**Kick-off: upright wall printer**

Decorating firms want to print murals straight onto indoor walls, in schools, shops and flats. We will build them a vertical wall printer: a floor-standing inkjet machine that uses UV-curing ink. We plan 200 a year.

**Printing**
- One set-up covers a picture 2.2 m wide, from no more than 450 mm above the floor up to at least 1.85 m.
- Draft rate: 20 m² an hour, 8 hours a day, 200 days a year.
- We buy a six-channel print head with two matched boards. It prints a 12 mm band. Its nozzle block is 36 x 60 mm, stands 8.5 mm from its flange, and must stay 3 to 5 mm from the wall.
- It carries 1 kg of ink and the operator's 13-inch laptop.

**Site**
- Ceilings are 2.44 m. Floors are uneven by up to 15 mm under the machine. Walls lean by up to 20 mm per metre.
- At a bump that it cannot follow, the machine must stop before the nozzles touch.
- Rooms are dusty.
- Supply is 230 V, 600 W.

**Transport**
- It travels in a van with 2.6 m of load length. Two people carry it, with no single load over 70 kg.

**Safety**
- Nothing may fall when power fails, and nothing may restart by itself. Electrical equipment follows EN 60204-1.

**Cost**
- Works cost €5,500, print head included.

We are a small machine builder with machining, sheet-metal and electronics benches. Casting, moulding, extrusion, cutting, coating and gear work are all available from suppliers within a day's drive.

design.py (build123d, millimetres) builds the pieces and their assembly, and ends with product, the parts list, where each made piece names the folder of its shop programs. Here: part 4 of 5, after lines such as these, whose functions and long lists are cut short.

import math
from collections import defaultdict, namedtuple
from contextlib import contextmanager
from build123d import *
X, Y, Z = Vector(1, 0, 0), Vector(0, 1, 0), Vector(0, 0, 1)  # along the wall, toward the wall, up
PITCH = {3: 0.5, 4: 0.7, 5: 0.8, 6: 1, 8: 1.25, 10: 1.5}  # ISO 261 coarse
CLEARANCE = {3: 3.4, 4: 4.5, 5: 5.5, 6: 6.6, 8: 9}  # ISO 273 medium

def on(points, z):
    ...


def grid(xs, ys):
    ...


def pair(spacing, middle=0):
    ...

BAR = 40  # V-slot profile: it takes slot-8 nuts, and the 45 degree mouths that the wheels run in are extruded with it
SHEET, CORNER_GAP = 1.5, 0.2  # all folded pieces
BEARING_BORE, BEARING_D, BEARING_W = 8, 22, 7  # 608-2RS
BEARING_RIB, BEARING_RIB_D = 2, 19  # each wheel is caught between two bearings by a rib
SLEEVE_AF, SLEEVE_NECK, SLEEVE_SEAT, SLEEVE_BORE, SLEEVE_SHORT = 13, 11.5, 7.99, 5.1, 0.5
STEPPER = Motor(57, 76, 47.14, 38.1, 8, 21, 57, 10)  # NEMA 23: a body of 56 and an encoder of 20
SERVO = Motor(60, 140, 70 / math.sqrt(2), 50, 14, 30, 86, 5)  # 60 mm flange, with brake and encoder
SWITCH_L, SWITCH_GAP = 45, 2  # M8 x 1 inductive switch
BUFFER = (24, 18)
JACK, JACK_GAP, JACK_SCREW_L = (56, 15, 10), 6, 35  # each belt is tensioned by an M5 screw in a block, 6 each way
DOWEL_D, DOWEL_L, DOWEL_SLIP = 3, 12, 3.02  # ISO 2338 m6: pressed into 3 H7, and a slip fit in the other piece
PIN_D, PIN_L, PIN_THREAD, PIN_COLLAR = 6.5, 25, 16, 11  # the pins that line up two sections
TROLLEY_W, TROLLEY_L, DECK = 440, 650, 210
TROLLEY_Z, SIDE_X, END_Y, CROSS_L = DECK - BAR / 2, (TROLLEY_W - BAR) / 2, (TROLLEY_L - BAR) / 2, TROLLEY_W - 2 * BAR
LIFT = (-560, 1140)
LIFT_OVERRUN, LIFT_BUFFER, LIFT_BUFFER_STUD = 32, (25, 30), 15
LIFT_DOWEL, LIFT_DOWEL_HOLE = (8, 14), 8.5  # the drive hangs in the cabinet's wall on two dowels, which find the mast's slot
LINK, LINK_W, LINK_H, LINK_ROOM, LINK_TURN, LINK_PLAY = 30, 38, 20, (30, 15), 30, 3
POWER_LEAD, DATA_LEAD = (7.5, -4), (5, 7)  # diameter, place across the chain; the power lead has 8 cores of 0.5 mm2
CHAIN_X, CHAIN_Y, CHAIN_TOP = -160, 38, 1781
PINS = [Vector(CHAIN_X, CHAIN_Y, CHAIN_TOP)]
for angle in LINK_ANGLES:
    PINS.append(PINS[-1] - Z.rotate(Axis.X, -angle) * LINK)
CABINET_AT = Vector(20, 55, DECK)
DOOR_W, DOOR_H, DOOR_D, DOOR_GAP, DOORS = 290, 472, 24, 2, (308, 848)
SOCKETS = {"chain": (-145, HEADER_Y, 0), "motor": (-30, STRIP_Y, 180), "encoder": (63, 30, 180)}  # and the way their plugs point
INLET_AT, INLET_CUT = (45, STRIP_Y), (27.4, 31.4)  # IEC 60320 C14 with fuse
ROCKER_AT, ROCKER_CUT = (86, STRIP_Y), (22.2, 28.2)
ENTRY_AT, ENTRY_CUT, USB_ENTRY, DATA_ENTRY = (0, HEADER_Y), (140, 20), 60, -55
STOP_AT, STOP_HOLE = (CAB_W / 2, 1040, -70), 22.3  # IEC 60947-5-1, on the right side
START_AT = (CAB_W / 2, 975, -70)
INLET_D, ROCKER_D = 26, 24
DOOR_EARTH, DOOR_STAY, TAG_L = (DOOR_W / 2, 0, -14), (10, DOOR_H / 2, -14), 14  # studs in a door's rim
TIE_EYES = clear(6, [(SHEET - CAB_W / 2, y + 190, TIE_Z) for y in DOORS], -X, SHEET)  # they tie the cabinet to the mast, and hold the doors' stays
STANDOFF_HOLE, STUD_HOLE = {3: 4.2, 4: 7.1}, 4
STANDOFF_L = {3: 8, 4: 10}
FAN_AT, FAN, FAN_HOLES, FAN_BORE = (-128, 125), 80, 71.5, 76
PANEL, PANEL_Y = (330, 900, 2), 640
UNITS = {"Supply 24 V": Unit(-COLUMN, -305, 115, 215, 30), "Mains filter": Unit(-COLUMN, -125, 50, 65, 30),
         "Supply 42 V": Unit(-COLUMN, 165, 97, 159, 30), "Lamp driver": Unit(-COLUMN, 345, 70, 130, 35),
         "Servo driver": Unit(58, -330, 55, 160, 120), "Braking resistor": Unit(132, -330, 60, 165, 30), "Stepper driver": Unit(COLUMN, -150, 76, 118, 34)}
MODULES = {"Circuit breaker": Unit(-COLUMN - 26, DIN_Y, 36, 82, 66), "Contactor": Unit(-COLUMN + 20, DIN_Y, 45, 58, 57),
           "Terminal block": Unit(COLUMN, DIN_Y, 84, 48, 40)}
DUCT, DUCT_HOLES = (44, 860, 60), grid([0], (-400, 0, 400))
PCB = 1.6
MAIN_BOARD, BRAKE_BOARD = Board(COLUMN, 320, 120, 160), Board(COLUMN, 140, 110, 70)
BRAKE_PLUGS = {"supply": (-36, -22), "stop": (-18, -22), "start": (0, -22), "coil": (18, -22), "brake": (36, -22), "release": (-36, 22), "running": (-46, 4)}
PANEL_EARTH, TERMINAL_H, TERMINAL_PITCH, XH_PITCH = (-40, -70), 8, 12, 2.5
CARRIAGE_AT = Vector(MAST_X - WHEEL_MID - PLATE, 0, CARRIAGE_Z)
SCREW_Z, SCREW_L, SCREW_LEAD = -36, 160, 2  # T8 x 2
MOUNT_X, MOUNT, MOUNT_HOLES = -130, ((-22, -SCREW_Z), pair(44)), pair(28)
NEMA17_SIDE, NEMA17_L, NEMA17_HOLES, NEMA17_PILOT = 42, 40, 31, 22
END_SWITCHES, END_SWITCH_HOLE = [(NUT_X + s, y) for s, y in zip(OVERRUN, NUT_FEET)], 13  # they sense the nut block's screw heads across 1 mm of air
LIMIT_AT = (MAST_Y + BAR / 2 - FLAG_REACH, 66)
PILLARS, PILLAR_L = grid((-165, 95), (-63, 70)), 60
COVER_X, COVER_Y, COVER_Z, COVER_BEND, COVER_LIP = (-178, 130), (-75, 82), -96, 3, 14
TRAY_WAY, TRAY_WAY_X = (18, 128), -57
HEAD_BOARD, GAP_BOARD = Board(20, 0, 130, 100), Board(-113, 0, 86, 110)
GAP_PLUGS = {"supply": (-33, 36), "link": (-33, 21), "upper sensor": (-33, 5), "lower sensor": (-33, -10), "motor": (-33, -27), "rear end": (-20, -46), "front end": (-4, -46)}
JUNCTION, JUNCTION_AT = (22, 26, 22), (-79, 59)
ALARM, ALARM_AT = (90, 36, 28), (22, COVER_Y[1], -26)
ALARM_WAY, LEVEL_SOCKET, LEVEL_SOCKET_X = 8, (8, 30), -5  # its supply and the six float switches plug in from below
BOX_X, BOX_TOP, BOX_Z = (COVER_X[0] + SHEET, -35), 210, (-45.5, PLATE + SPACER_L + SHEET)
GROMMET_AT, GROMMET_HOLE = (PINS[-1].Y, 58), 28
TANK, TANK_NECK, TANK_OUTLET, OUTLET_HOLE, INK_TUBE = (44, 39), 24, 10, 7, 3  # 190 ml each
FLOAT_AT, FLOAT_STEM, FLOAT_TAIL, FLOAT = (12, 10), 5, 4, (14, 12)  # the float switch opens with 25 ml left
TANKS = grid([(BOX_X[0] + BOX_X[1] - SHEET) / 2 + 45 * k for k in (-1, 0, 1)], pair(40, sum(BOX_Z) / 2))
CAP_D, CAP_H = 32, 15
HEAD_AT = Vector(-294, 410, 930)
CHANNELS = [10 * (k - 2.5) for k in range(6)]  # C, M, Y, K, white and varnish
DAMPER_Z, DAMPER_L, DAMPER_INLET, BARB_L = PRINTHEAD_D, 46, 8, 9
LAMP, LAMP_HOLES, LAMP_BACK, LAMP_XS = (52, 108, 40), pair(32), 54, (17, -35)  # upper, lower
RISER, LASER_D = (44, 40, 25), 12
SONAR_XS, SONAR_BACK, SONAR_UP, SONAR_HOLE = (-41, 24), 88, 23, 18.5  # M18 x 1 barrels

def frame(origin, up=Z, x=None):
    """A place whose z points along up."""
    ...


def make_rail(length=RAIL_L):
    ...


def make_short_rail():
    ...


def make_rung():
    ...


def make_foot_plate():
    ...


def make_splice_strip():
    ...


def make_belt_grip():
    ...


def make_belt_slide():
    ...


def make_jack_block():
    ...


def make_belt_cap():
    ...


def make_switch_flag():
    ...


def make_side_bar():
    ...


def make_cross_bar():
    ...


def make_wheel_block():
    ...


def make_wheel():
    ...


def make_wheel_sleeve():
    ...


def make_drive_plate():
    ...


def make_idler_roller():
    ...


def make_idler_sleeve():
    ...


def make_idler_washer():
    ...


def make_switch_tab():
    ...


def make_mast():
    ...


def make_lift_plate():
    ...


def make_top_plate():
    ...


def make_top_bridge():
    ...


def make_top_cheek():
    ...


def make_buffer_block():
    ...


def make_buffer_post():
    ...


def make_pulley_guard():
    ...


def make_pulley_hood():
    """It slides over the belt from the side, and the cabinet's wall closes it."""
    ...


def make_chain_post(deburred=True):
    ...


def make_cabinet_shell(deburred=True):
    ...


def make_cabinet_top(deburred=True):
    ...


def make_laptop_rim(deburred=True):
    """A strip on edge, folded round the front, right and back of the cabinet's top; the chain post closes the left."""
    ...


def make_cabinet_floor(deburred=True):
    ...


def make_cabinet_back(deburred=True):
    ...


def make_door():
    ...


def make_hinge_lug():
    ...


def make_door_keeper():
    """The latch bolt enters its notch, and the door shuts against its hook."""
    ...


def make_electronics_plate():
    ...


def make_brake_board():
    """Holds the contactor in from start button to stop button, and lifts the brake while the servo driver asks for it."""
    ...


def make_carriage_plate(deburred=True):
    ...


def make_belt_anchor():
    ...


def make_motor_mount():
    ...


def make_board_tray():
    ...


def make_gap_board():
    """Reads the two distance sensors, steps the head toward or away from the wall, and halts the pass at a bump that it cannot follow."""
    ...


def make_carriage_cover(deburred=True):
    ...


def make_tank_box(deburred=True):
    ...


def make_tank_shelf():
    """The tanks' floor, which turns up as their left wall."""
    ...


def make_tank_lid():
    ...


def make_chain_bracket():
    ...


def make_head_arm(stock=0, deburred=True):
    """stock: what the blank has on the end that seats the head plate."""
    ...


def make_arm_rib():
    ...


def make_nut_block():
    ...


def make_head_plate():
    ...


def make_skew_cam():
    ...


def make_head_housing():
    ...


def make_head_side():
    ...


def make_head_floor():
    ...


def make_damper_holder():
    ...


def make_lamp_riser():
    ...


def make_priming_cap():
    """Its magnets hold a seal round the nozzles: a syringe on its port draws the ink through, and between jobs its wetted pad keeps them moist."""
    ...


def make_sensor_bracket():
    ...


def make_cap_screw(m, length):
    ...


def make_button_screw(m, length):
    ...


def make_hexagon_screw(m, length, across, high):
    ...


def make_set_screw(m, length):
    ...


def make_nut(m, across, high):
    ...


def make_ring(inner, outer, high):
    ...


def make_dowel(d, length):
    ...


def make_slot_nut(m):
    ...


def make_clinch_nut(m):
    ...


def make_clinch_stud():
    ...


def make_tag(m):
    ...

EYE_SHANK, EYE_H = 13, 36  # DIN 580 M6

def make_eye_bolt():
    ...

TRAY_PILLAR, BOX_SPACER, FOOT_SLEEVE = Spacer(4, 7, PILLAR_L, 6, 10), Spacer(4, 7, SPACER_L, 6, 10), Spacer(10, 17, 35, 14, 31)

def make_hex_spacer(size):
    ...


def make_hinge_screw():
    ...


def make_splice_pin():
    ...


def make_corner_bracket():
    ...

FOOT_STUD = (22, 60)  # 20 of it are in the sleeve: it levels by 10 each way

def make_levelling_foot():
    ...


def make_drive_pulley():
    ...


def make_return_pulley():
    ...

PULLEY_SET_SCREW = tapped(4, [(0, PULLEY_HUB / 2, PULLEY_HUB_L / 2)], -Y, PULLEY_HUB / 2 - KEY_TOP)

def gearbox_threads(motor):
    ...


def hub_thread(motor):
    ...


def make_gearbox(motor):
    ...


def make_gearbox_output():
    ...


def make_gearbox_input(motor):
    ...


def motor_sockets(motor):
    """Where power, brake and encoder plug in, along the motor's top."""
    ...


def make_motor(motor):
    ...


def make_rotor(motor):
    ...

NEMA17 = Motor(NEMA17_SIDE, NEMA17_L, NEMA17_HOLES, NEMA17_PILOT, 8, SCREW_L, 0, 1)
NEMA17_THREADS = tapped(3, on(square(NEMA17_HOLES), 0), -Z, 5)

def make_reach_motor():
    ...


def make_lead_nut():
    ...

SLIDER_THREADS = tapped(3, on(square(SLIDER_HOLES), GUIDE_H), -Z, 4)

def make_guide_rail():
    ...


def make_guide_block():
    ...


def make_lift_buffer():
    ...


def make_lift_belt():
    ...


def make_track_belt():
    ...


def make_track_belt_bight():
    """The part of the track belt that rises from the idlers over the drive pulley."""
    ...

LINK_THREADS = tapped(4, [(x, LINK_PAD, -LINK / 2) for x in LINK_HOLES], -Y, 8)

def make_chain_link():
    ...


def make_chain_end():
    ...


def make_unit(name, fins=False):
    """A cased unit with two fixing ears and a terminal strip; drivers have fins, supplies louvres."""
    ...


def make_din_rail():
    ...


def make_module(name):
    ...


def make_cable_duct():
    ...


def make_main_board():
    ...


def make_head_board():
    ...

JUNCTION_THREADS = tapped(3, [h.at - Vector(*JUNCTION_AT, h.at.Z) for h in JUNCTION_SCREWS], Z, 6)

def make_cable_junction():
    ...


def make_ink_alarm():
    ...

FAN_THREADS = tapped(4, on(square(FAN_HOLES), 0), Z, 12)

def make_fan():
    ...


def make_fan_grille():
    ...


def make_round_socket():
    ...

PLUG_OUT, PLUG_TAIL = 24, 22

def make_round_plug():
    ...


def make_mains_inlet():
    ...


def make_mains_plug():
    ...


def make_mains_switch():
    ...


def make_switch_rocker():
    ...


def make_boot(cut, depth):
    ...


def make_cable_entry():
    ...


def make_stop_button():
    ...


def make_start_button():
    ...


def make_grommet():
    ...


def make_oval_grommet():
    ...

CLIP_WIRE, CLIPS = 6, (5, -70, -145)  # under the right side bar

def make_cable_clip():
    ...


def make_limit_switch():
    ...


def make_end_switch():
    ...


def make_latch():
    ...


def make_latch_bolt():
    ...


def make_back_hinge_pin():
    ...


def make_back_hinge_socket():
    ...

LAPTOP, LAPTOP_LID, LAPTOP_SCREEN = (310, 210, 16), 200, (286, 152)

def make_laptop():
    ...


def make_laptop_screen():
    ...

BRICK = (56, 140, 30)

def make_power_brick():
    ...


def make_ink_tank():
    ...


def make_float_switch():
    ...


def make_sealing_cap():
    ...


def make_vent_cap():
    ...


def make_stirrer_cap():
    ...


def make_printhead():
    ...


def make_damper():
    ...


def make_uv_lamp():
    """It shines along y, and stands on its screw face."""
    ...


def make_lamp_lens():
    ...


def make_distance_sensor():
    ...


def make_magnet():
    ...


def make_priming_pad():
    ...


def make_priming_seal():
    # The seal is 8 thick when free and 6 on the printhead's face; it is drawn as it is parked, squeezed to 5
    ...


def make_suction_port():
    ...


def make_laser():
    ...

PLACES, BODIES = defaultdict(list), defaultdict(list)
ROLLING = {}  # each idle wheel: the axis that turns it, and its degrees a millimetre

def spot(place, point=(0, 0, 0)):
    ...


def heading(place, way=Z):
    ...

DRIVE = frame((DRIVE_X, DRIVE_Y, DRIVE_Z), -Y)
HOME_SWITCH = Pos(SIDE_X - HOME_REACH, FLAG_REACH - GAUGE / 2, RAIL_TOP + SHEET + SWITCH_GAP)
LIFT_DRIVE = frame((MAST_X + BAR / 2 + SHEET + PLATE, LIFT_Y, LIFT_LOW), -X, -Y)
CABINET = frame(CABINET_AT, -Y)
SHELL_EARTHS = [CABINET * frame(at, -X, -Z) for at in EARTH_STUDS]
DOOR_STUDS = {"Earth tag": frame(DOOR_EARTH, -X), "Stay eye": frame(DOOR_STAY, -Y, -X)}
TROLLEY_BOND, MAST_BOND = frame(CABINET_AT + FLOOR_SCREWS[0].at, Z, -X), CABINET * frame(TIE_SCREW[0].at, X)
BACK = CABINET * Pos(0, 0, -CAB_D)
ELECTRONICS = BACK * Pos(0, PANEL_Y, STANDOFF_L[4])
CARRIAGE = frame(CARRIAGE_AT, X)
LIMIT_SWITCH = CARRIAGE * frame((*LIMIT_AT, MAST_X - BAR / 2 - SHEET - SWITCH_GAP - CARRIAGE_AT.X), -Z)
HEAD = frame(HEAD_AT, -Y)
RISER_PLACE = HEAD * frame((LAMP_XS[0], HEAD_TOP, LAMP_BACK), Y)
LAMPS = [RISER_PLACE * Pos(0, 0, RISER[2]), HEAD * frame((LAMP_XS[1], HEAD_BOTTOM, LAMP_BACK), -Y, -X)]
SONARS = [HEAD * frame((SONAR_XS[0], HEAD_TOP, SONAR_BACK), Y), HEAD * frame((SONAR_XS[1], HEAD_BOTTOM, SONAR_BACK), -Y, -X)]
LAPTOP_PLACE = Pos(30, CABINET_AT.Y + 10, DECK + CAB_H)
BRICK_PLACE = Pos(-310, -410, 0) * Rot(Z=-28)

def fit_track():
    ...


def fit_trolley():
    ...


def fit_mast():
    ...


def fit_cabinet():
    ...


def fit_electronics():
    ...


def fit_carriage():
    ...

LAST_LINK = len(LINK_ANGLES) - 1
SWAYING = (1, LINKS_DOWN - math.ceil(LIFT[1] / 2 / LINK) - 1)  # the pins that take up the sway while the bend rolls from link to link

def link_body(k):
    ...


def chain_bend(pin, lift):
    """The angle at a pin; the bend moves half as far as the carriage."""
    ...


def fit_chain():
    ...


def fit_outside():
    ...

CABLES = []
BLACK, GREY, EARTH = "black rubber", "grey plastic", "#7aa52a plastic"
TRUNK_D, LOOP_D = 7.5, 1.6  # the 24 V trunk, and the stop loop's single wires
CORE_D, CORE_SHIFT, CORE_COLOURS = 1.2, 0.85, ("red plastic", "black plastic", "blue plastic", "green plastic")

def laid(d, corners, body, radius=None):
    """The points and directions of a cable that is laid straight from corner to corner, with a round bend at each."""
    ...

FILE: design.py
def hung(points, body, first, last):
    """A cable that hangs in a smooth curve through points."""
    points = [Vector(p) for p in points]
    ways = [first, *[((b - a).normalized() + (c - b).normalized()).normalized() for a, b, c in zip(points, points[1:], points[2:])], last]
    return [[body, p, way] for p, way in zip(points, ways)]


def cable(d, through, finish=BLACK):
    CABLES.append({"d": d, "finish": finish, "through": through})


def lead(through, cores=2):
    """Thin cores side by side."""
    for k, colour in enumerate(CORE_COLOURS[:cores]):
        shift = Vector(1, 1, 1) * CORE_SHIFT * (k - (cores - 1) / 2)
        cable(CORE_D, [[body, at + shift, way] for body, at, way in through], colour)


def terminal(name, k=0, row=0):
    """A terminal on the electronics plate."""
    if name in UNITS:
        u = UNITS[name]
        return spot(ELECTRONICS, (u.x, u.y + TERMINAL_PITCH * k, PANEL[2] + u.d + TERMINAL_H))
    if name in MODULES:
        u = MODULES[name]
        return spot(ELECTRONICS, (u.x + 9 * k, u.y + 18 * row, PANEL[2] + u.d))
    if name == "Main board":
        return spot(ELECTRONICS, (MAIN_BOARD.x, MAIN_BOARD.y + TERMINAL_PITCH * k, STANDOFF_L[3] + PCB + TERMINAL_H))
    return spot(ELECTRONICS * Pos(BRAKE_BOARD.x, BRAKE_BOARD.y), (*BRAKE_PLUGS[name], STANDOFF_L[3] + PCB))


def tag_end(place, sheet=SHEET):
    return spot(place, (TAG_L, 0, sheet + 1))


def motor_socket(place, motor, k):
    return spot(place, (0, motor.side / 2 + 7, motor_sockets(motor)[k] - motor.gearbox))


def wire_cabinet():
    duct_floor = spot(ELECTRONICS, (0, 0, PANEL[2]))
    lanes = iter(grid(range(-15, 16, 6), range(10, 46, 7)))
    front = CABINET_AT.Y + 110  # the free room behind the doors

    def to_duct(end, x, y):
        clear_y = min(end.Y - 24, duct_floor.Y - DUCT[2] - 32)
        return [end, (end.X, clear_y, end.Z), (x, clear_y, end.Z), (x, y, end.Z)]

    def in_duct(d, a, b, finish=GREY):
        across, up = next(lanes)
        x, y = duct_floor.X + across, duct_floor.Y - up
        cable(d, laid(d, to_duct(a, x, y) + to_duct(b, x, y)[::-1], "trolley"), finish)

    def across(d, start, end, finish=GREY, y=front):
        """From a list of first corners, through the free room to a terminal."""
        last = Vector(start[-1])
        cable(d, laid(d, [*start, (last.X, y, last.Z), (end.X, y, end.Z), end], "trolley"), finish)

    def behind(at, depth, dx=0, dy=0):
        return spot(CABINET, (at[0] + dx, at[1] + dy, -depth))

    def from_button(at, dz=0):
        contact = spot(CABINET * frame(at, X), (0, 0, -42)) + Z * dz
        return [contact, contact - X * 25]

    # mains
    across(5, [behind(INLET_AT, INLET_D, 0, 6)], behind(ROCKER_AT, ROCKER_D, 0, 6), BLACK, CABINET_AT.Y + 60)
    across(5, [behind(ROCKER_AT, ROCKER_D, 0, -6)], terminal("Circuit breaker", 0, 1), BLACK)
    across(5, [terminal("Circuit breaker", 0, -1)], terminal("Mains filter", 1), BLACK, front + 30)
    in_duct(5, terminal("Mains filter", -1), terminal("Terminal block", -3, -1), BLACK)
    in_duct(5, terminal("Terminal block", -2, -1), terminal("Supply 24 V", 3), BLACK)
    in_duct(5, terminal("Terminal block", -3, 1), terminal("Supply 42 V", -2), BLACK)
    across(5, [terminal("Terminal block", -2, 1)], terminal("Contactor", 0, 1), BLACK, front + 20)
    in_duct(5, terminal("Contactor", 0, -1), terminal("Servo driver", 3), BLACK)
    # 24 V and 42 V
    in_duct(TRUNK_D, terminal("Supply 24 V", 1), terminal("Terminal block", 2, -1))
    across(TRUNK_D, [terminal("Terminal block", 1, 1)], terminal("Contactor", 1, 1), y=front + 10)
    in_duct(5, terminal("Contactor", 1, -1), terminal("Stepper driver", 3))
    in_duct(5, terminal("Contactor", -1, -1), terminal("Lamp driver", -3))
    in_duct(4, terminal("Terminal block", 2, 1), terminal("Main board", -5))
    in_duct(4, terminal("Supply 42 V", 2), terminal("Main board", -4))
    in_duct(4, terminal("Terminal block", 3, 1), terminal("supply"))
    for k, colour in enumerate(CORE_COLOURS[:2]):
        across(2, [spot(BACK, (FAN_AT[0] + 36, FAN_AT[1] + 25 - 4 * k, SHEET + 25))], terminal("Supply 24 V", -2 - k), colour, front + 70)
    # stop circuit and brake
    across(LOOP_D, from_button(STOP_AT, 4), terminal("stop") - X * XH_PITCH)
    across(LOOP_D, from_button(STOP_AT, -4), terminal("Braking resistor", 2), y=front - 4)
    across(LOOP_D, [terminal("Braking resistor", 3)], terminal("stop"), y=front + 4)
    across(4, from_button(START_AT), terminal("start"), y=front - 8)
    in_duct(4, terminal("running"), terminal("Main board", 1))
    in_duct(4, terminal("coil"), terminal("Contactor", -2, 1))
    in_duct(4, terminal("release"), terminal("Servo driver", 1))
    across(5, [terminal("Servo driver", -2)], terminal("Braking resistor", -2), BLACK, front - 12)
    # step, direction and lamp signals
    for k, end in ((-3, terminal("Servo driver", 2)), (-2, terminal("Stepper driver", 2))):
        in_duct(4, terminal("Main board", k), end)
    across(4, [terminal("Main board", -1)], terminal("Lamp driver", -1), y=front + 35)
    # lift motor: power, brake, encoder
    for k, d, end, y in ((0, 6, terminal("Servo driver", -1), front - 45), (1, 4, terminal("brake"), front - 60), (2, 5, terminal("Servo driver", -3), front - 30)):
        socket = motor_socket(LIFT_DRIVE, SERVO, k)
        across(d, [socket, socket + Z * 40], end, BLACK, y)
    # the three round sockets
    across(5, [behind(SOCKETS["motor"], 12)], terminal("Stepper driver", -2))
    across(3, [behind(SOCKETS["encoder"], 12, -3)], terminal("Stepper driver", 0), y=front - 70)
    across(3, [behind(SOCKETS["encoder"], 12, 3)], terminal("Main board", 0), y=front - 66)
    for dx, end in ((-6, terminal("Lamp driver", 2)), (0, terminal("Main board", 2)), (6, terminal("Contactor", 2, -1))):
        across(5, [behind(SOCKETS["chain"], 12, dx)], end, y=front - 10 + dx)
    # protective earth
    trolley, lower_door, inlet, plate, mast, upper_door = map(tag_end, SHELL_EARTHS)
    across(3, [inlet, inlet - X * 20], behind(INLET_AT, INLET_D, 0, -8), EARTH, CABINET_AT.Y + 52)
    across(3, [plate, plate - X * 24], spot(ELECTRONICS, (PANEL_EARTH[0] - TAG_L, PANEL_EARTH[1], PANEL[2] + 1)), EARTH)
    for stud, bond in ((trolley, TROLLEY_BOND), (mast, MAST_BOND)):
        end = tag_end(bond, 0)
        cable(3, laid(3, [stud, stud - X * 30, end + heading(bond) * 30, end], "trolley"), EARTH)
    for name, y, stud, eye in zip(("lower door", "upper door"), DOORS, (lower_door, upper_door), TIE_EYES):
        tag, stay = (tag_end(CABINET * Pos(0, y) * place) for place in DOOR_STUDS.values())
        cable(3, hung([stud, (stud + tag) / 2 - X * 45, tag + Vector(-35, 35, 0)], "trolley", -X, -Y) + [[name, tag, X]], EARTH)
        # the stay hangs slack while the door is shut, and is taut before the door's rim meets the shell
        ring = spot(CABINET, eye.at + X * EYE_H)
        cable(2, hung([ring, (ring + stay) / 2 + Vector(0, 15, -145)], "trolley", Vector(0.6, 0, -0.8), X) + [[name, stay, Z]], "steel")


def plug_tail(name):
    x, y, turn = SOCKETS[name]
    return spot(CABINET * Pos(x, y) * Rot(Z=turn), (0, PLUG_TAIL, PLUG_OUT))


def wire_outside():
    entry = spot(CABINET, (*ENTRY_AT, 0))
    # The two mains cords run on to a wall socket
    mains = spot(CABINET, (INLET_AT[0], INLET_AT[1] - PLUG_TAIL, PLUG_OUT))
    cable(7, hung([mains, (120, 10, 660), (125, 5, 420), (95, -50, 260), (-60, -240, 248), (-120, -338, 218), (-170, -400, 40), (-290, -560, 4)], "trolley", -Z, Vector(-0.6, -0.8, 0)))
    # travel motor, its encoder and the home switch
    power, encoder = (motor_socket(DRIVE, STEPPER, k) - Z * 3.5 + X * 8 for k in (0, 1))
    cable(6, hung([plug_tail("motor"), (60, 10, 650), (150, 0, 430), (150, -10, 290), (60, -5, 262), power], "trolley", -Z, -X))
    tail = plug_tail("encoder")
    cable(3, laid(3, [tail - X * 2, tail - X * 2 - Z * 15, (40, encoder.Y, tail.Z - 15), (40, encoder.Y, encoder.Z), encoder], "trolley"))
    home = spot(HOME_SWITCH, (0, 0, SWITCH_L))
    clipped = on([(tail.X + 2, tail.Y), (SIDE_X, tail.Y), (SIDE_X, -165), (home.X, -190)], DECK - BAR - CLIP_WIRE)
    cable(3, laid(3, [tail + X * 2, *clipped, (home.X, -220, 195), (home.X, home.Y, 195), home], "trolley"))
    # the laptop's lead to its brick, and its USB link, whose spare length hangs in a loop
    jack, usb = (spot(LAPTOP_PLACE, (-LAPTOP[0] / 2, y, 10)) for y in (20, 45))
    cable(4, laid(4, [jack, jack - X * 15, jack - X * 15 + Z * 28, (-70, jack.Y, jack.Z + 28), (-60, 30, jack.Z + 10), (-60, 30, 1250)], "trolley")
          + hung([(-25, 20, 1080), (-20, 5, 850), (10, -10, 620), (20, -60, 360), (-110, -240, 250), (-185, -350, 190), (-215, -345, 60)], "trolley", -Z, Vector(-0.4, 0, -0.9))
          + [["trolley", spot(BRICK_PLACE, (0, BRICK[1] / 2, BRICK[2] / 2)), -heading(BRICK_PLACE, Y)]])
    end, out = spot(BRICK_PLACE, (0, -BRICK[1] / 2, BRICK[2] / 2)), -heading(BRICK_PLACE, Y)
    cable(6, hung([end, end + out * 110 - Z * 12], "trolley", out, out))
    port = terminal("Main board", 5)
    cable(4, laid(4, [usb, usb - X * 15, usb - X * 15 + Z * 28, (60, usb.Y - 25, usb.Z + 14), (66, 36, usb.Z + 14), (66, 36, 1280)], "trolley")
          + hung([(62, 36, 1200), (105, 36, 1155), (145, 36, 1200), (100, 30, 1290)], "trolley", -Z, Vector(-0.4, 0, 0.9))
          + laid(4, [(entry.X + USB_ENTRY, entry.Y - 4, entry.Z), (entry.X + USB_ENTRY, 200, entry.Z), (port.X, 200, port.Z), port], "trolley"))
    # power and data through the drag chain, wrapped together on their way up to the post
    port, start, crown = terminal("Main board", 4), plug_tail("chain"), Vector(-58, 88, CHAIN_TOP)
    lean, climb = Vector((crown - start).X, (crown - start).Y), crown.Z - start.Z - 70
    rise = [start + lean * math.sin(math.pi / 2 * min(k / 10, 1)) ** 2 + Z * (30 + climb * k / 16) for k in range(17)]
    twist = [p + X.rotate(Axis.Z, 90 * k) * 7 for k, p in enumerate(rise)]
    leads = ((*POWER_LEAD, hung([start, *rise, crown], "trolley", Z, Z)),
             (*DATA_LEAD, laid(5, [port, (port.X, 190, port.Z), *on(grid([entry.X + DATA_ENTRY], (190, 15)), entry.Z), (twist[0].X, 15, entry.Z - 25), (twist[0].X, 20, start.Z + 15)], "trolley")
              + hung(twist + [crown + Vector(-6, -5, 0)], "trolley", Z, Z)))
    for d, offset, through in leads:
        top = PINS[0] + X * offset
        span = top - through[-1][1]
        through += [["trolley", top - span / 2 + Z * (span.length / 2), span.normalized()], ["trolley", top, -Z]]
        through += [[link_body(k), (PINS[k] + PINS[k + 1]) / 2 + X * offset, (PINS[k + 1] - PINS[k]).normalized()] for k in range(1, LAST_LINK)]
        foot, end = PINS[-1] + X * offset - Z * (LINK / 2), spot(CARRIAGE, (GROMMET_AT[0], GROMMET_AT[1] + offset, JUNCTION[2] - PILLAR_L))
        cable(d, through + laid(d, [foot, (foot.X, foot.Y, end.Z), end], "carriage"))

def wire_carriage():
    over, mouth = COVER_Z + 7, COVER_X[1] - 5  # the plane above the boards, and the opening toward the wall
    junction = JUNCTION_AT[0] + JUNCTION[0] / 2
    d = 2.5

    def inside(corners, size=d):
        return laid(size, [spot(CARRIAGE, c) for c in corners], "carriage")

    def gap_plug(name):
        x, y = GAP_PLUGS[name]
        return [(GAP_BOARD.x - x, y, z) for z in (-PILLAR_L - STANDOFF_L[3] - PCB, over)]

    def head_plug(y):
        return [(HEAD_BOARD.x - 57, y, z) for z in (-PILLAR_L - STANDOFF_L[3] - PCB - TERMINAL_H, over)]

    def through_tray(y, z, dx=0):
        return [(TRAY_WAY_X + dx, y, over), (TRAY_WAY_X + dx, y, z)]

    def to_head(through, end, sag):
        """A slack loop from the carriage's opening to the back of a part of the head."""
        return through + [["carriage", (through[-1][1] + end) / 2 + Z * sag - Y * 15, (end - through[-1][1]).normalized()], ["head", end, Y]]

    # from the junction: 24 V to the gap board; 42 V, data and 24 V to the head board
    for plug, y, z in ((gap_plug("supply"), 50, -56), (head_plug(34), 53, -52), (head_plug(26), 56, -56), (head_plug(-14), 59, -52)):
        lead(inside(plug + through_tray(y, z) + [(junction, y, z)]))
    lead(inside(gap_plug("link") + head_plug(18)[::-1]), 4)
    motor = (MOUNT_X + 6 - NEMA17_L, -NEMA17_SIDE / 2 - 6, SCREW_Z)
    lead(inside(gap_plug("motor") + through_tray(-42, SCREW_Z) + [(motor[0], -42, SCREW_Z), motor]), 4)
    for name, (x, y), lane in zip(("rear end", "front end"), END_SWITCHES, (-50, -54)):
        lead(inside(gap_plug(name) + through_tray(lane, -30) + [(-105, lane, -30), (-105, lane, -4), (-105, y, -4), (x - 4, y, -4)]), 3)
    tail = spot(LIMIT_SWITCH, (0, 0, SWITCH_L)).X - CARRIAGE_AT.X
    lead(inside(head_plug(10) + through_tray(44, -56, 4) + [(40, 44, -56), (*LIMIT_AT, -56), (*LIMIT_AT, tail)]), 3)
    lead(inside(head_plug(2) + through_tray(46, ALARM_AT[2], -3) + [(ALARM_AT[0], 46, ALARM_AT[2]), ALARM_AT]))
    stirrer = (TANKS[4][0] + 7, BOX_TOP + SHEET + 2 + CAP_H + 4, TANKS[4][1])
    alarm = (ALARM_AT[0] - ALARM[0] / 2, ALARM_AT[1] + 18, stirrer[2])
    for z in pair(CORE_D, stirrer[2]):
        cable(CORE_D, inside([(*alarm[:2], z), (BOX_X[1] + 5, alarm[1], z), (BOX_X[1] + 5, stirrer[1], z), (*stirrer[:2], z)], CORE_D), "white plastic")
    # float switches
    for (x, z), lane in zip(TANKS, (-35.5, -19, -28.5, -16, -32, -13)):
        x, z, y = x + FLOAT_AT[0], z - FLOAT_AT[1], COVER_Y[1] - 10
        corners = [(x, COVER_Y[1] - FLOAT_TAIL, z), (x, y, z), (x + 7, y, lane), (LEVEL_SOCKET_X, y, lane), (LEVEL_SOCKET_X, COVER_Y[1], lane)]
        lead(inside(corners if lane != z else corners[:2] + corners[3:], CORE_D))
    # lamps, distance sensors and laser
    lamp_socket = (17, -LAMP[1] / 2 - 7, LAMP[2] / 2)
    cable(4, to_head(inside([(junction, 52, -43), (mouth, 52, -43)], 4), spot(LAMPS[0], lamp_socket), -45))
    cable(4, to_head(inside([(junction, 58, -48), (45, 58, -48), (55, 20, -57), (62, -45, -52), (mouth, -45, -52)], 4), spot(LAMPS[1], lamp_socket), -55))
    for name, place, y, sag in zip(("upper sensor", "lower sensor"), SONARS, (28, -34), (-40, -55)):
        lead(to_head(inside(gap_plug(name) + through_tray(y, -44) + [(mouth, y, -44)]), spot(place, (0, -28, SONAR_UP)), sag), 3)
    lead(to_head(inside(head_plug(-6) + through_tray(24, -40, 4) + [(mouth, 24, -40)]), spot(RISER_PLACE, (0, -22, RISER[2] / 2)), -50))
    # ink tubes, 3 x 2 black: tank, damper
    for k, ((x, z), y) in enumerate(zip(TANKS, CHANNELS)):
        x, lane = x + TANK_OUTLET, -52 + 4 * k
        drop = [(x, 60, z), (x, 60, lane), (x, 36, lane)] if z > 0 else [(x, 66, z), (x, 51, lane), (x, 32, lane)]
        tube = inside([(x, COVER_Y[1] - 4, z), *drop, (mouth, drop[-1][1], lane)], INK_TUBE)
        inlet = spot(HEAD, (DAMPER_INLET, y, DAMPER_Z + DAMPER_L + BARB_L))
        cable(INK_TUBE, to_head(tube, inlet, 55) + [["head", inlet + Y * 4, Y]])
    # the printhead's ribbon, core by core
    for k in range(-7, 8):
        x = HEAD_AT.X - 12 + 2 * k
        cable(2, [["carriage", spot(CARRIAGE, (HEAD_BOARD.x + 62, -20 + 2 * k, -72)), Y], ["carriage", (x + 3, 145, 895), Vector(0, 0.2, -1).normalized()],
                  ["carriage", (x, 178, 812), Y], ["head", (x, 222, 925), Vector(0, 0.25, 1).normalized()], ["head", (x, 298, 990), Y],
                  ["head", (x + 12, 378, 988), Y], ["head", spot(HEAD, (2 * k, 32, 13)), -Z]], "#ebe6d8 plastic")


def pose(travel, lift, reach):
    """The three axes, with the idle wheels and chain links that they take along."""
    axes = {"travel": travel, "lift": lift, "reach": reach}
    wheels = {name: axes[axis] * rate for name, (axis, rate) in ROLLING.items()}
    links = {link_body(k): chain_bend(k, lift) - chain_bend(k, 0) for k in range(1, LAST_LINK) if k not in SWAYING}
    return axes | wheels | links


def print_pass(travel, start, end, speed=750):
    """The carriage runs from start to end, and the chain's bend rolls on from pin to pin."""
    marks = sorted({start, end, *(z for z in range(-20 * LINK, LIFT[1], 2 * LINK) if min(start, end) < z < max(start, end))}, reverse=end < start)
    return [{"move": pose(travel, b, 0), "seconds": abs(b - a) / speed, "steady": True} for a, b in zip(marks, marks[1:])]


# ================================================================ the product

PROFILE, ALUMINIUM, ACETAL, GALVANISED = "aluminium 6063-T6", "aluminium 6061-T6", "acetal (POM)", "galvanised steel DX51D"
SHEET_ALUMINIUM = "aluminium 5052-H32"
STEEL, SHEET_STEEL, TURNING_STEEL = "mild steel S235", "steel DC01", "free-cutting steel 11SMnPb30"
CLEAR, BRONZE, DARK, ZINC = "anodised aluminium", "#3d332b anodised", "black anodised", "zinc steel"
BLUE, WHITE = "#2f6fc0 paint", "#ece6e0 paint"

TRAVEL_MOTOR = "closed-loop stepper motor NEMA 23, 1.2 N m, 4 A, 76 long with its encoder"
TRAVEL_GEARBOX = "planetary gearbox size 60, 10:1, clamping hub for NEMA 23"
LIFT_MOTOR = "AC servo motor 60 mm, 400 W, 1.27 N m, with encoder and 24 V power-off brake"
LIFT_GEARBOX = "planetary gearbox size 60, 5:1, 86 long, wide-set output bearings for 1000 N radial, clamping hub for a 14 mm shaft"
REACH_DRIVE = "stepper motor NEMA 17, 0.4 N m, 1.2 A, with T8 x 2 lead screw and nut"
GUIDE = "linear guide MGN12, 200 long, with two MGN12H blocks"
TRACK_BELT = "timing belt HTD 5M-15, neoprene with glass-fibre cords, open length 3.4 m, trimmed after clamping"
CHAIN = "drag chain 15 x 30, pitch 30, R58, 56 links, the two end links with strain relief"
LATCH = "snap-in flush slide latch, spring-loaded"
INLET = "fused mains inlet IEC C14 250 V 10 A, with angled cord set"
ROCKER = "two-pole rocker switch 250 V 16 A"
STOP = "latching emergency stop button 22 mm, normally closed"
START = "flush push button 22 mm, normally open"
INK_TANK = "light-proof ink tank 190 ml with float switch and fitting for 3 x 2 tube, filled"
CONNECTOR = "keyed round connector GX20, 5 A a pin, with locking ring and angled plug that clamps cable of 6 to 9 mm"
UV_LAMP = "UV LED curing lamp 395 nm, 24 V 50 W, with heat sink and fan"


def copies(name, piece):
    return [piece.moved(place) for place in PLACES[name]]


def made(folder, material, finish):
    return {"folder": folder, "material": material, "finish": finish}


def bought(name, finish=None, **more):
    return {"bought": name, **({"finish": finish} if finish else {}), **more}


def thread(d, pitch, zs, male=False):
    return [{"male": male, "d": d, "pitch": pitch, "from": [0, 0, zs[0]], "to": [0, 0, zs[1]]}]


def threads(holes):
    return [{"male": False, "d": h.d, "pitch": h.pitch, "from": h.at, "to": h.at + h.way * h.depth} for h in holes]


def spacer_threads(size):
    return thread(size.m, PITCH[size.m], (0, -size.stud), male=True) + thread(size.m, PITCH[size.m], (size.length, size.length - size.deep))


if __name__ == "__main__":
    for stage in (fit_track, fit_trolley, fit_mast, fit_cabinet, fit_electronics, fit_carriage, fit_chain, fit_outside, wire_cabinet, wire_outside, wire_carriage):
        stage()

    assembly = Compound(children=[
        *copies("Rail", make_rail()),  # Rail
        *copies("Short rail", make_short_rail()),  # Short rail
        *copies("Rung", make_rung()),  # Rung
        *copies("Corner bracket", make_corner_bracket()),  # Corner bracket
        *copies("Slot nut M6", make_slot_nut(6)),  # Slot nut M6
        *copies("Foot plate", make_foot_plate()),  # Foot plate
        *copies("Foot sleeve", make_hex_spacer(FOOT_SLEEVE)),  # Foot sleeve
        *copies("Levelling foot", make_levelling_foot()),  # Levelling foot
        *copies("Nut M10", make_nut(10, 16, 8.4)),  # Nut M10
        *copies("Splice pin", make_splice_pin()),  # Splice pin
        *copies("Splice strip", make_splice_strip()),  # Splice strip
        *copies("Switch flag", make_switch_flag()),  # Switch flag
        *copies("Slot nut M5", make_slot_nut(5)),  # Slot nut M5
        *copies("Side bar", make_side_bar()),  # Side bar
        *copies("Cross bar", make_cross_bar()),  # Cross bar
        *copies("Wheel block", make_wheel_block()),  # Wheel block
        *copies("Wheel sleeve", make_wheel_sleeve()),  # Wheel sleeve
        *copies("Wheel", make_wheel()),  # Wheel
        *copies("Bearing inner ring", make_ring(BEARING_BORE, 12.5, BEARING_W)),  # Bearing inner ring
        *copies("Bearing outer ring", make_ring(12.6, BEARING_D, BEARING_W)),  # Bearing outer ring
        *copies("Bearing spacer", make_ring(BEARING_BORE + 0.1, SLEEVE_NECK, BEARING_RIB)),  # Bearing spacer
        *copies("Idler washer", make_idler_washer()),  # Idler washer
        *copies("Drive plate", make_drive_plate()),  # Drive plate
        *copies("Travel gearbox", make_gearbox(STEPPER)),  # Travel gearbox
        *copies("Travel gearbox output", make_gearbox_output()),  # Travel gearbox output
        *copies("Travel gearbox input", make_gearbox_input(STEPPER)),  # Travel gearbox input
        *copies("Travel motor", make_motor(STEPPER)),  # Travel motor
        *copies("Travel motor rotor", make_rotor(STEPPER)),  # Travel motor rotor
        *copies("Drive pulley", make_drive_pulley()),  # Drive pulley
        *copies("Idler sleeve", make_idler_sleeve()),  # Idler sleeve
        *copies("Idler roller", make_idler_roller()),  # Idler roller
        *copies("Cable clip", make_cable_clip()),  # Cable clip
        *copies("Switch tab", make_switch_tab()),  # Switch tab
        *copies("Limit switch", make_limit_switch()),  # Limit switch
        *copies("Switch nut", make_nut(8, 13, 4)),  # Switch nut
        *copies("Belt grip", make_belt_grip()),  # Belt grip
        *copies("Belt slide", make_belt_slide()),  # Belt slide
        *copies("Jack block", make_jack_block()),  # Jack block
        *copies("Track belt", make_track_belt()),  # Track belt
        *copies("Track belt bight", make_track_belt_bight()),  # Track belt bight
        *copies("Belt cap", make_belt_cap()),  # Belt cap
        *copies("Buffer", make_ring(CLEARANCE[6], *BUFFER)),  # Buffer
        *copies("Mast", make_mast()),  # Mast
        *copies("Cabinet shell", make_cabinet_shell()),  # Cabinet shell
        *copies("Hinge lug", make_hinge_lug()),  # Hinge lug
        *copies("Door keeper", make_door_keeper()),  # Door keeper
        *copies("Cabinet floor", make_cabinet_floor()),  # Cabinet floor
        *copies("Cabinet top", make_cabinet_top()),  # Cabinet top
        *copies("Laptop rim", make_laptop_rim()),  # Laptop rim
        *copies("Clinch nut M4", make_clinch_nut(4)),  # Clinch nut M4
        *copies("Clinch stud", make_clinch_stud()),  # Clinch stud
        *copies("Earth tag", make_tag(4)),  # Earth tag
        *copies("Toothed washer", make_ring(4.3, 8, 0.5)),  # Toothed washer
        *copies("Nut M4", make_nut(4, 7, 3.2)),  # Nut M4
        *copies("Nut M5", make_nut(5, 8, 4.7)),  # Nut M5
        *copies("Mains inlet", make_mains_inlet()),  # Mains inlet
        *copies("Cable entry", make_cable_entry()),  # Cable entry
        *copies("Mains switch", make_mains_switch()),  # Mains switch
        *copies("Switch rocker", make_switch_rocker()),  # Switch rocker
        *copies("Inlet boot", make_boot(INLET_CUT, INLET_D)),  # Inlet boot
        *copies("Switch boot", make_boot(ROCKER_CUT, ROCKER_D)),  # Switch boot
        *copies("Round socket", make_round_socket()),  # Round socket
        *copies("Socket nut", make_nut(20, 23, 3)),  # Socket nut
        *copies("Stop button", make_stop_button()),  # Stop button
        *copies("Button nut", make_nut(22, 27, 5)),  # Button nut
        *copies("Start button", make_start_button()),  # Start button
        *copies("Start button nut", make_nut(22, 27, 5)),  # Start button nut
        *copies("Earth tag M6", make_tag(6)),  # Earth tag M6
        *copies("Toothed washer M6", make_ring(6.4, 11, 0.7)),  # Toothed washer M6
        *copies("Eye bolt", make_eye_bolt()),  # Eye bolt
        *copies("Lift plate", make_lift_plate()),  # Lift plate
        *copies("Lift gearbox", make_gearbox(SERVO)),  # Lift gearbox
        *copies("Lift gearbox output", make_gearbox_output()),  # Lift gearbox output
        *copies("Lift gearbox input", make_gearbox_input(SERVO)),  # Lift gearbox input
        *copies("Lift motor", make_motor(SERVO)),  # Lift motor
        *copies("Lift motor rotor", make_rotor(SERVO)),  # Lift motor rotor
        *copies("Hinge washer", make_ring(6.2, 12, DOOR_GAP)),  # Hinge washer
        *copies("Door", make_door()),  # Door
        *copies("Stay eye", make_tag(4)),  # Stay eye
        *copies("Latch", make_latch()),  # Latch
        *copies("Latch bolt", make_latch_bolt()),  # Latch bolt
        *copies("Hinge screw", make_hinge_screw()),  # Hinge screw
        *copies("Back hinge pin", make_back_hinge_pin()),  # Back hinge pin
        *copies("Back hinge socket", make_back_hinge_socket()),  # Back hinge socket
        *copies("Cabinet back", make_cabinet_back()),  # Cabinet back
        *copies("Standoff M4", make_ring(4, STANDOFF_HOLE[4], STANDOFF_L[4])),  # Standoff M4
        *copies("Fan", make_fan()),  # Fan
        *copies("Fan grille", make_fan_grille()),  # Fan grille
        *copies("Electronics plate", make_electronics_plate()),  # Electronics plate
        *copies("Standoff M3", make_ring(3, STANDOFF_HOLE[3], STANDOFF_L[3])),  # Standoff M3
        *copies("Main board", make_main_board()),  # Main board
        *copies("Brake board", make_brake_board()),  # Brake board
        *copies("Supply 24 V", make_unit("Supply 24 V")),  # Supply 24 V
        *copies("Mains filter", make_unit("Mains filter")),  # Mains filter
        *copies("Supply 42 V", make_unit("Supply 42 V")),  # Supply 42 V
        *copies("Lamp driver", make_unit("Lamp driver", fins=True)),  # Lamp driver
        *copies("Servo driver", make_unit("Servo driver", fins=True)),  # Servo driver
        *copies("Stepper driver", make_unit("Stepper driver", fins=True)),  # Stepper driver
        *copies("Braking resistor", make_unit("Braking resistor", fins=True)),  # Braking resistor
        *copies("Cable duct", make_cable_duct()),  # Cable duct
        *copies("DIN rail", make_din_rail()),  # DIN rail
        *copies("Circuit breaker", make_module("Circuit breaker")),  # Circuit breaker
        *copies("Contactor", make_module("Contactor")),  # Contactor
        *copies("Terminal block", make_module("Terminal block")),  # Terminal block
        *copies("Carriage plate", make_carriage_plate()),  # Carriage plate
        *copies("Belt anchor", make_belt_anchor()),  # Belt anchor
        *copies("Guide rail", make_guide_rail()),  # Guide rail
        *copies("Guide block", make_guide_block()),  # Guide block
        *copies("End switch", make_end_switch()),  # End switch
        *copies("Head arm", make_head_arm()),  # Head arm
        *copies("Arm rib", make_arm_rib()),  # Arm rib
        *copies("Nut block", make_nut_block()),  # Nut block
        *copies("Lead nut", make_lead_nut()),  # Lead nut
        *copies("Nut M6", make_nut(6, 10, 5.2)),  # Nut M6
        *copies("Motor mount", make_motor_mount()),  # Motor mount
        *copies("Reach motor", make_reach_motor()),  # Reach motor
        *copies("Lead screw", make_rotor(NEMA17)),  # Lead screw
        *copies("Head plate", make_head_plate()),  # Head plate
        *copies("Magnet", make_magnet()),  # Magnet
        *copies("Dowel 3x12", make_dowel(DOWEL_D, DOWEL_L)),  # Dowel 3x12
        *copies("Dowel 8x14", make_dowel(*LIFT_DOWEL)),  # Dowel 8x14
        *copies("Printhead", make_printhead()),  # Printhead
        *copies("Skew cam", make_skew_cam()),  # Skew cam
        *copies("Damper", make_damper()),  # Damper
        *copies("Damper holder", make_damper_holder()),  # Damper holder
        *copies("Head floor", make_head_floor()),  # Head floor
        *copies("UV lamp", make_uv_lamp()),  # UV lamp
        *copies("Lamp lens", make_lamp_lens()),  # Lamp lens
        *copies("Sensor bracket", make_sensor_bracket()),  # Sensor bracket
        *copies("Distance sensor", make_distance_sensor()),  # Distance sensor
        *copies("Sensor nut", make_nut(18, 24, 4)),  # Sensor nut
        *copies("Head housing", make_head_housing()),  # Head housing
        *copies("Head side", make_head_side()),  # Head side
        *copies("Clinch nut M3", make_clinch_nut(3)),  # Clinch nut M3
        *copies("Lamp riser", make_lamp_riser()),  # Lamp riser
        *copies("Laser", make_laser()),  # Laser
        *copies("Tray pillar", make_hex_spacer(TRAY_PILLAR)),  # Tray pillar
        *copies("Board tray", make_board_tray()),  # Board tray
        *copies("Oval grommet", make_oval_grommet()),  # Oval grommet
        *copies("Head board", make_head_board()),  # Head board
        *copies("Gap board", make_gap_board()),  # Gap board
        *copies("Cable junction", make_cable_junction()),  # Cable junction
        *copies("Box spacer", make_hex_spacer(BOX_SPACER)),  # Box spacer
        *copies("Tank box", make_tank_box()),  # Tank box
        *copies("Tank shelf", make_tank_shelf()),  # Tank shelf
        *copies("Grommet", make_grommet()),  # Grommet
        *copies("Chain bracket", make_chain_bracket()),  # Chain bracket
        *copies("Ink tank", make_ink_tank()),  # Ink tank
        *copies("Float switch", make_float_switch()),  # Float switch
        *copies("Tank lid", make_tank_lid()),  # Tank lid
        *copies("Stirrer cap", make_stirrer_cap()),  # Stirrer cap
        *copies("Vent cap", make_vent_cap()),  # Vent cap
        *copies("Carriage cover", make_carriage_cover()),  # Carriage cover
        *copies("Ink alarm", make_ink_alarm()),  # Ink alarm
        *copies("Top plate", make_top_plate()),  # Top plate
        *copies("Top bridge", make_top_bridge()),  # Top bridge
        *copies("Return pulley", make_return_pulley()),  # Return pulley
        *copies("Top cheek", make_top_cheek()),  # Top cheek
        *copies("Buffer block", make_buffer_block()),  # Buffer block
        *copies("Buffer post", make_buffer_post()),  # Buffer post
        *copies("Lift buffer", make_lift_buffer()),  # Lift buffer
        *copies("Lift belt", make_lift_belt()),  # Lift belt
        *copies("Pulley hood", make_pulley_hood()),  # Pulley hood
        *copies("Pulley guard", make_pulley_guard()),  # Pulley guard
        *copies("Chain post", make_chain_post()),  # Chain post
        *copies("Chain end", make_chain_end()),  # Chain end
        *copies("Chain link", make_chain_link()),  # Chain link
        *copies("Round plug", make_round_plug()),  # Round plug
        *copies("Mains plug", make_mains_plug()),  # Mains plug
        *copies("Laptop", make_laptop()),  # Laptop
        *copies("Laptop screen", make_laptop_screen()),  # Laptop screen
        *copies("Priming cap", make_priming_cap()),  # Priming cap
        *copies("Priming seal", make_priming_seal()),  # Priming seal
        *copies("Priming pad", make_priming_pad()),  # Priming pad
        *copies("Suction port", make_suction_port()),  # Suction port
        *copies("Power brick", make_power_brick()),  # Power brick
        *copies("Cyan cap", make_sealing_cap()),  # Cyan cap
        *copies("White cap", make_sealing_cap()),  # White cap
        *copies("Black cap", make_sealing_cap()),  # Black cap
        *copies("Magenta cap", make_sealing_cap()),  # Magenta cap
        *copies("Yellow cap", make_sealing_cap()),  # Yellow cap
        *copies("Button screw M3x5", make_button_screw(3, 5)),  # Button screw M3x5
        *copies("Button screw M3x6", make_button_screw(3, 6)),  # Button screw M3x6
        *copies("Button screw M3x8", make_button_screw(3, 8)),  # Button screw M3x8
        *copies("Button screw M4x6", make_button_screw(4, 6)),  # Button screw M4x6
        *copies("Button screw M4x8", make_button_screw(4, 8)),  # Button screw M4x8
        *copies("Button screw M4x16", make_button_screw(4, 16)),  # Button screw M4x16
        *copies("Button screw M5x12", make_button_screw(5, 12)),  # Button screw M5x12
        *copies("Button screw M5x16", make_button_screw(5, 16)),  # Button screw M5x16
        *copies("Button screw M6x12", make_button_screw(6, 12)),  # Button screw M6x12
        *copies("Button screw M6x16", make_button_screw(6, 16)),  # Button screw M6x16
        *copies("Button screw M6x30", make_button_screw(6, 30)),  # Button screw M6x30
        *copies("Button screw M6x35", make_button_screw(6, 35)),  # Button screw M6x35
        *copies("Button screw M8x20", make_button_screw(8, 20)),  # Button screw M8x20
        *copies("Cap screw M3x8", make_cap_screw(3, 8)),  # Cap screw M3x8
        *copies("Cap screw M3x10", make_cap_screw(3, 10)),  # Cap screw M3x10
        *copies("Cap screw M3x12", make_cap_screw(3, 12)),  # Cap screw M3x12
        *copies("Cap screw M3x20", make_cap_screw(3, 20)),  # Cap screw M3x20
        *copies("Cap screw M4x12", make_cap_screw(4, 12)),  # Cap screw M4x12
        *copies("Cap screw M4x16", make_cap_screw(4, 16)),  # Cap screw M4x16
        *copies("Cap screw M4x30", make_cap_screw(4, 30)),  # Cap screw M4x30
        *copies("Cap screw M4x35", make_cap_screw(4, 35)),  # Cap screw M4x35
        *copies("Cap screw M5x16", make_cap_screw(5, 16)),  # Cap screw M5x16
        *copies("Cap screw M5x20", make_cap_screw(5, 20)),  # Cap screw M5x20
        *copies("Jack screw", make_hexagon_screw(5, JACK_SCREW_L, 8, 3.5)),  # Jack screw
        *copies("Cap screw M5x40", make_cap_screw(5, 40)),  # Cap screw M5x40
        *copies("Cap screw M5x45", make_cap_screw(5, 45)),  # Cap screw M5x45
        *copies("Cap screw M5x70", make_cap_screw(5, 70)),  # Cap screw M5x70
        *copies("Cap screw M6x20", make_cap_screw(6, 20)),  # Cap screw M6x20
        *copies("Cap screw M6x25", make_cap_screw(6, 25)),  # Cap screw M6x25
        *copies("Cap screw M6x35", make_cap_screw(6, 35)),  # Cap screw M6x35
        *copies("Set screw M4x5", make_set_screw(4, 5)),  # Set screw M4x5
        *copies("Set screw M4x16", make_set_screw(4, 16)),  # Set screw M4x16
    ])

    product = {
        "name": "Vertical wall mural printer",
        "yearly": 200,
        "pieces": {
            "Rail": made("rail", PROFILE, BRONZE),
            "Short rail": made("short_rail", PROFILE, BRONZE),
            "Rung": made("rung", PROFILE, BRONZE),
            "Side bar": made("side_bar", PROFILE, CLEAR),
            "Cross bar": made("cross_bar", PROFILE, CLEAR),
            "Mast": made("mast", PROFILE, CLEAR),
            "Foot plate": made("foot_plate", ALUMINIUM, CLEAR),
            "Belt grip": made("belt_grip", ALUMINIUM, CLEAR),
            "Belt slide": made("belt_slide", ALUMINIUM, CLEAR),
            "Jack block": made("jack_block", ALUMINIUM, CLEAR),
            "Wheel block": made("wheel_block", ALUMINIUM, CLEAR),
            "Drive plate": made("drive_plate", ALUMINIUM, CLEAR),
            "Idler roller": made("idler_roller", ALUMINIUM, CLEAR),
            "Lift plate": made("lift_plate", ALUMINIUM, CLEAR),
            "Top plate": made("top_plate", ALUMINIUM, CLEAR),
            "Top bridge": made("top_bridge", ALUMINIUM, CLEAR),
            "Top cheek": made("top_cheek", ALUMINIUM, CLEAR),
            "Buffer block": made("buffer_block", ALUMINIUM, CLEAR),
            "Buffer post": made("buffer_post", ALUMINIUM, CLEAR),
            "Pulley guard": made("pulley_guard", ALUMINIUM, CLEAR),
            "Motor mount": made("motor_mount", ALUMINIUM, CLEAR),
            "Nut block": made("nut_block", ALUMINIUM, CLEAR),
            "Priming cap": made("priming_cap", ALUMINIUM, CLEAR),
            "Carriage plate": made("carriage_plate", ALUMINIUM, DARK),
            "Belt anchor": made("belt_anchor", ALUMINIUM, DARK),
            "Head arm": made("head_arm", ALUMINIUM, DARK),
            "Arm rib": made("arm_rib", ALUMINIUM, DARK),
            "Head plate": made("head_plate", ALUMINIUM, DARK),
            "Head floor": made("head_floor", ALUMINIUM, DARK),
            "Lamp riser": made("lamp_riser", ALUMINIUM, DARK),
            "Splice strip": made("splice_strip", STEEL, "black paint"),
            "Belt cap": made("belt_cap", STEEL, ZINC),
            "Switch tab": made("switch_tab", STEEL, ZINC),
            "Switch flag": made("switch_flag", SHEET_STEEL, ZINC),
            "Board tray": made("board_tray", SHEET_STEEL, ZINC),
            "Damper holder": made("damper_holder", SHEET_STEEL, ZINC),
            "Wheel": made("wheel", ACETAL, "black plastic"),
            "Wheel sleeve": made("wheel_sleeve", TURNING_STEEL, ZINC),
            "Idler sleeve": made("idler_sleeve", TURNING_STEEL, ZINC),
            "Idler washer": made("idler_washer", TURNING_STEEL, ZINC),
            "Skew cam": made("skew_cam", TURNING_STEEL, ZINC),
            "Cabinet shell": made("cabinet_shell", SHEET_STEEL, BLUE),
            "Cabinet top": made("cabinet_top", SHEET_STEEL, BLUE),
            "Laptop rim": made("laptop_rim", SHEET_STEEL, BLUE),
            "Cabinet floor": made("cabinet_floor", SHEET_STEEL, BLUE),
            "Cabinet back": made("cabinet_back", SHEET_STEEL, BLUE),
            "Hinge lug": made("hinge_lug", STEEL, BLUE),
            "Door keeper": made("door_keeper", STEEL, BLUE),
            "Door": made("door", SHEET_STEEL, WHITE),
            "Carriage cover": made("carriage_cover", SHEET_STEEL, WHITE),
            "Tank box": made("tank_box", SHEET_STEEL, WHITE),
            "Tank shelf": made("tank_shelf", SHEET_STEEL, WHITE),
            "Tank lid": made("tank_lid", SHEET_STEEL, WHITE),
            "Head housing": made("head_housing", SHEET_STEEL, WHITE),
            "Head side": made("head_side", SHEET_STEEL, WHITE),
            "Sensor bracket": made("sensor_bracket", STEEL, WHITE),
            "Chain post": made("chain_post", SHEET_ALUMINIUM, CLEAR),
            "Chain bracket": made("chain_bracket", SHEET_STEEL, "black paint"),
            "Pulley hood": made("pulley_hood", SHEET_STEEL, "black paint"),
            "Electronics plate": made("electronics_plate", GALVANISED, ZINC),
            "Brake board": made("brake_board", "FR4", "green plastic"),
            "Gap board": made("gap_board", "FR4", "green plastic"),
            "Travel motor": bought(TRAVEL_MOTOR, "black paint", grams=680),
            "Travel motor rotor": bought(TRAVEL_MOTOR, "steel", grams=220),
            "Travel gearbox": bought(TRAVEL_GEARBOX, "black paint", grams=600, threads=threads(gearbox_threads(STEPPER))),
            "Travel gearbox output": bought(TRAVEL_GEARBOX, "steel", grams=190),
            "Travel gearbox input": bought(TRAVEL_GEARBOX, "steel", grams=90, threads=threads(hub_thread(STEPPER))),
            "Lift motor": bought(LIFT_MOTOR, "black paint", grams=1350),
            "Lift motor rotor": bought(LIFT_MOTOR, "steel", grams=450),
            "Lift gearbox": bought(LIFT_GEARBOX, "aluminium", grams=680, threads=threads(gearbox_threads(SERVO))),
            "Lift gearbox output": bought(LIFT_GEARBOX, "steel", grams=190),
            "Lift gearbox input": bought(LIFT_GEARBOX, "steel", grams=150, threads=threads(hub_thread(SERVO))),
            "Reach motor": bought(REACH_DRIVE, "black paint", grams=220, threads=threads(NEMA17_THREADS)),
            "Lead screw": bought(REACH_DRIVE, "steel", grams=120),
            "Lead nut": bought(REACH_DRIVE, "brass", grams=13),
            "Guide rail": bought(GUIDE, "steel", grams=130),
            "Guide block": bought(GUIDE, "steel", grams=54, threads=threads(SLIDER_THREADS)),
            "Drive pulley": bought("timing pulley HTD 24-5M-15, bore 14 with keyway", "aluminium", material=ALUMINIUM, threads=threads(PULLEY_SET_SCREW)),
            "Return pulley": bought("idler pulley HTD 24-5M-15, bored for two 608", "aluminium", material=ALUMINIUM),
            "Lift belt": bought("timing belt HTD 5M-15, steel cords, open length 4.2 m", "black rubber", material="rubber", grams=260),
            "Track belt": bought(TRACK_BELT, "black rubber", material="rubber", grams=185),
            "Track belt bight": bought(TRACK_BELT, "black rubber", material="rubber", grams=15),
            "Chain link": bought(CHAIN, "black plastic", material="PA6"),
            "Chain end": bought(CHAIN, "black plastic", material="PA6", threads=threads(LINK_THREADS)),
            "Bearing inner ring": bought("BEARING 608"),
            "Bearing outer ring": bought("BEARING 608"),
            "Corner bracket": bought("die-cast corner bracket for 40 series profile", "black paint", material="aluminium A380"),
            "Levelling foot": bought("levelling foot M10 x 38, pad 40, knurled collar", ZINC, material=STEEL, threads=thread(10, 1.5, FOOT_STUD, male=True)),
            "Splice pin": bought("locating pin 6.5 x 25 with cone collar and M8 x 16 stud", ZINC, material=STEEL, threads=thread(8, PITCH[8], (-2, -PIN_THREAD), male=True)),
            "Buffer": bought("stop bush 24 x 18, steel core 20 with a polyurethane tyre", "black plastic", material=STEEL, grams=42),
            "Lift buffer": bought("rubber-metal buffer 25 x 30, 70 Shore A, steel end plates, M6 x 15 stud", "grey rubber", material="rubber NR", grams=35, threads=thread(6, PITCH[6], (0, -LIFT_BUFFER_STUD), male=True)),
            "Latch": bought(LATCH, "black plastic", material="ABS"),
            "Latch bolt": bought(LATCH, "black plastic", material="ABS"),
            "Hinge screw": bought("shoulder screw 6 x 6, M5 x 6", "steel", material=STEEL, threads=thread(5, 0.8, (0, -6), male=True)),
            "Back hinge pin": bought("weld-on lift-off hinge 12 x 56, pin half", BLUE, material=STEEL),
            "Back hinge socket": bought("weld-on lift-off hinge 12 x 56, socket half", BLUE, material=STEEL),
            "Hinge washer": bought("thrust washer 6.2 x 12 x 2", "white plastic", material="PA6"),
            "Supply 24 V": bought("power supply 100-240 V in, 24 V 14.6 A 350 W, with brackets and terminal cover", "aluminium", grams=760),
            "Supply 42 V": bought("power supply 100-240 V in, 42 V 2.4 A 100 W, with brackets and terminal cover", "aluminium", grams=420),
            "Mains filter": bought("mains filter 250 V 10 A, with finger-safe terminals", "steel", grams=180),
            "Servo driver": bought("AC servo driver 400 W, 110-240 V, 8.5 A peak, with brake output, braking chopper and finger-safe plugs", "dark grey plastic", grams=900),
            "Stepper driver": bought("closed-loop stepper driver 24-50 V 5.6 A", "black paint", grams=280),
            "Braking resistor": bought("aluminium-cased braking resistor 50 ohm 200 W, with thermal switch and terminal cover", "aluminium", grams=450),
            "Lamp driver": bought("two-channel dimmable UV LED driver 24 V, 2 x 2.5 A", "aluminium", grams=300),
            "Circuit breaker": bought("two-pole circuit breaker C10 250 V for TH35 rail", "white plastic", grams=220),
            "Contactor": bought("four-pole mini contactor 12 A, coil 24 V DC 3 W", "grey plastic", grams=220),
            "Terminal block": bought("terminal block, 16 ways of 2.5 mm2, with a fuse terminal for each 24 V branch, for TH35 rail", "grey plastic", grams=140),
            "DIN rail": bought("mounting rail TH35 x 7.5, 124 long", ZINC, material=STEEL),
            "Cable duct": bought("slotted wiring duct 44 x 60", "grey plastic", material="PVC"),
            "Main board": bought("inkjet main board, USB 3.0, 24 V 10 W, matched to the printhead", "#1d5f9a plastic", grams=160),
            "Head board": bought("inkjet head board 42 V 20 W, matched to the printhead", "#1d5f9a plastic", grams=170),
            "Fan": bought("fan 80 x 25, 24 V 2 W", "black plastic", grams=80, threads=threads(FAN_THREADS)),
            "Fan grille": bought("finger guard with dust filter, size 80", "black plastic", grams=25),
            "Mains inlet": bought(INLET, "black plastic", grams=20),
            "Mains plug": bought(INLET, "black plastic", grams=30),
            "Mains switch": bought(ROCKER, "black plastic", grams=12),
            "Switch rocker": bought(ROCKER, "#d0404a plastic", grams=3),
            "Inlet boot": bought("push-on insulating boot for a fused appliance inlet", "black rubber", material="rubber"),
            "Switch boot": bought("push-on insulating boot for a two-pole rocker", "black rubber", material="rubber"),
            "Stop button": bought(STOP, "red plastic", grams=50, threads=thread(22, 1, (0, -12), male=True)),
            "Button nut": bought(STOP, "black plastic", grams=3, threads=thread(22, 1, (0, 5))),
            "Start button": bought(START, "green plastic", grams=35, threads=thread(22, 1, (0, -12), male=True)),

            "Start button nut": bought(START, "black plastic", grams=3, threads=thread(22, 1, (0, 5))),
            "Round socket": bought(CONNECTOR, "chrome", grams=14, threads=thread(20, 1, (0, -12), male=True)),
            "Socket nut": bought(CONNECTOR, "chrome", grams=4, threads=thread(20, 1, (0, 3))),
            "Round plug": bought(CONNECTOR, "black plastic", grams=28),
            "Cable entry": bought("snap-in split cable entry 140 x 20 with strain relief grommets", "black plastic", material="PA6"),
            "Grommet": bought("open grommet 28 x 23", "black rubber", material="rubber"),
            "Oval grommet": bought("oval grommet 18 x 128", "black rubber", material="rubber"),
            "Cable clip": bought("push-in cable clip for slot 8", "black plastic", material="PA6"),
            "Cable junction": bought("keyed 16-way plug-in distribution block, 5 A", "green plastic", grams=20, threads=threads(JUNCTION_THREADS)),
            "Limit switch": bought("inductive proximity sensor M8 x 1, 24 V, range 4 mm", "chrome", grams=18, threads=thread(8, 1, (0, SWITCH_L - 5), male=True)),
            "End switch": bought("flat inductive proximity sensor 8 x 8 x 23, 24 V, NPN, range 2.5 mm", "black plastic", grams=5),
            "Earth tag": bought("ring terminal M4", "brass", material="brass C260"),
            "Earth tag M6": bought("ring terminal M6", "brass", material="brass C260"),
            "Stay eye": bought("swaged eye M4 of a 2 mm wire lanyard, 350 long", "steel", material="stainless steel 304"),
            "Eye bolt": bought("eye bolt DIN 580 M6", ZINC, material=STEEL, threads=thread(6, PITCH[6], (0, -EYE_SHANK), male=True)),
            "Toothed washer M6": bought("toothed lock washer DIN 6798 A 6.4", ZINC, material="spring steel"),
            "Printhead": bought("six-channel piezo printhead for UV ink, 42 V", "dark grey plastic", grams=90),
            "Damper": bought("self-sealing UV ink damper with filter: holds -2 kPa at the head from a gravity feed; fitting for 3 x 2 tube", "black plastic", material="PP"),
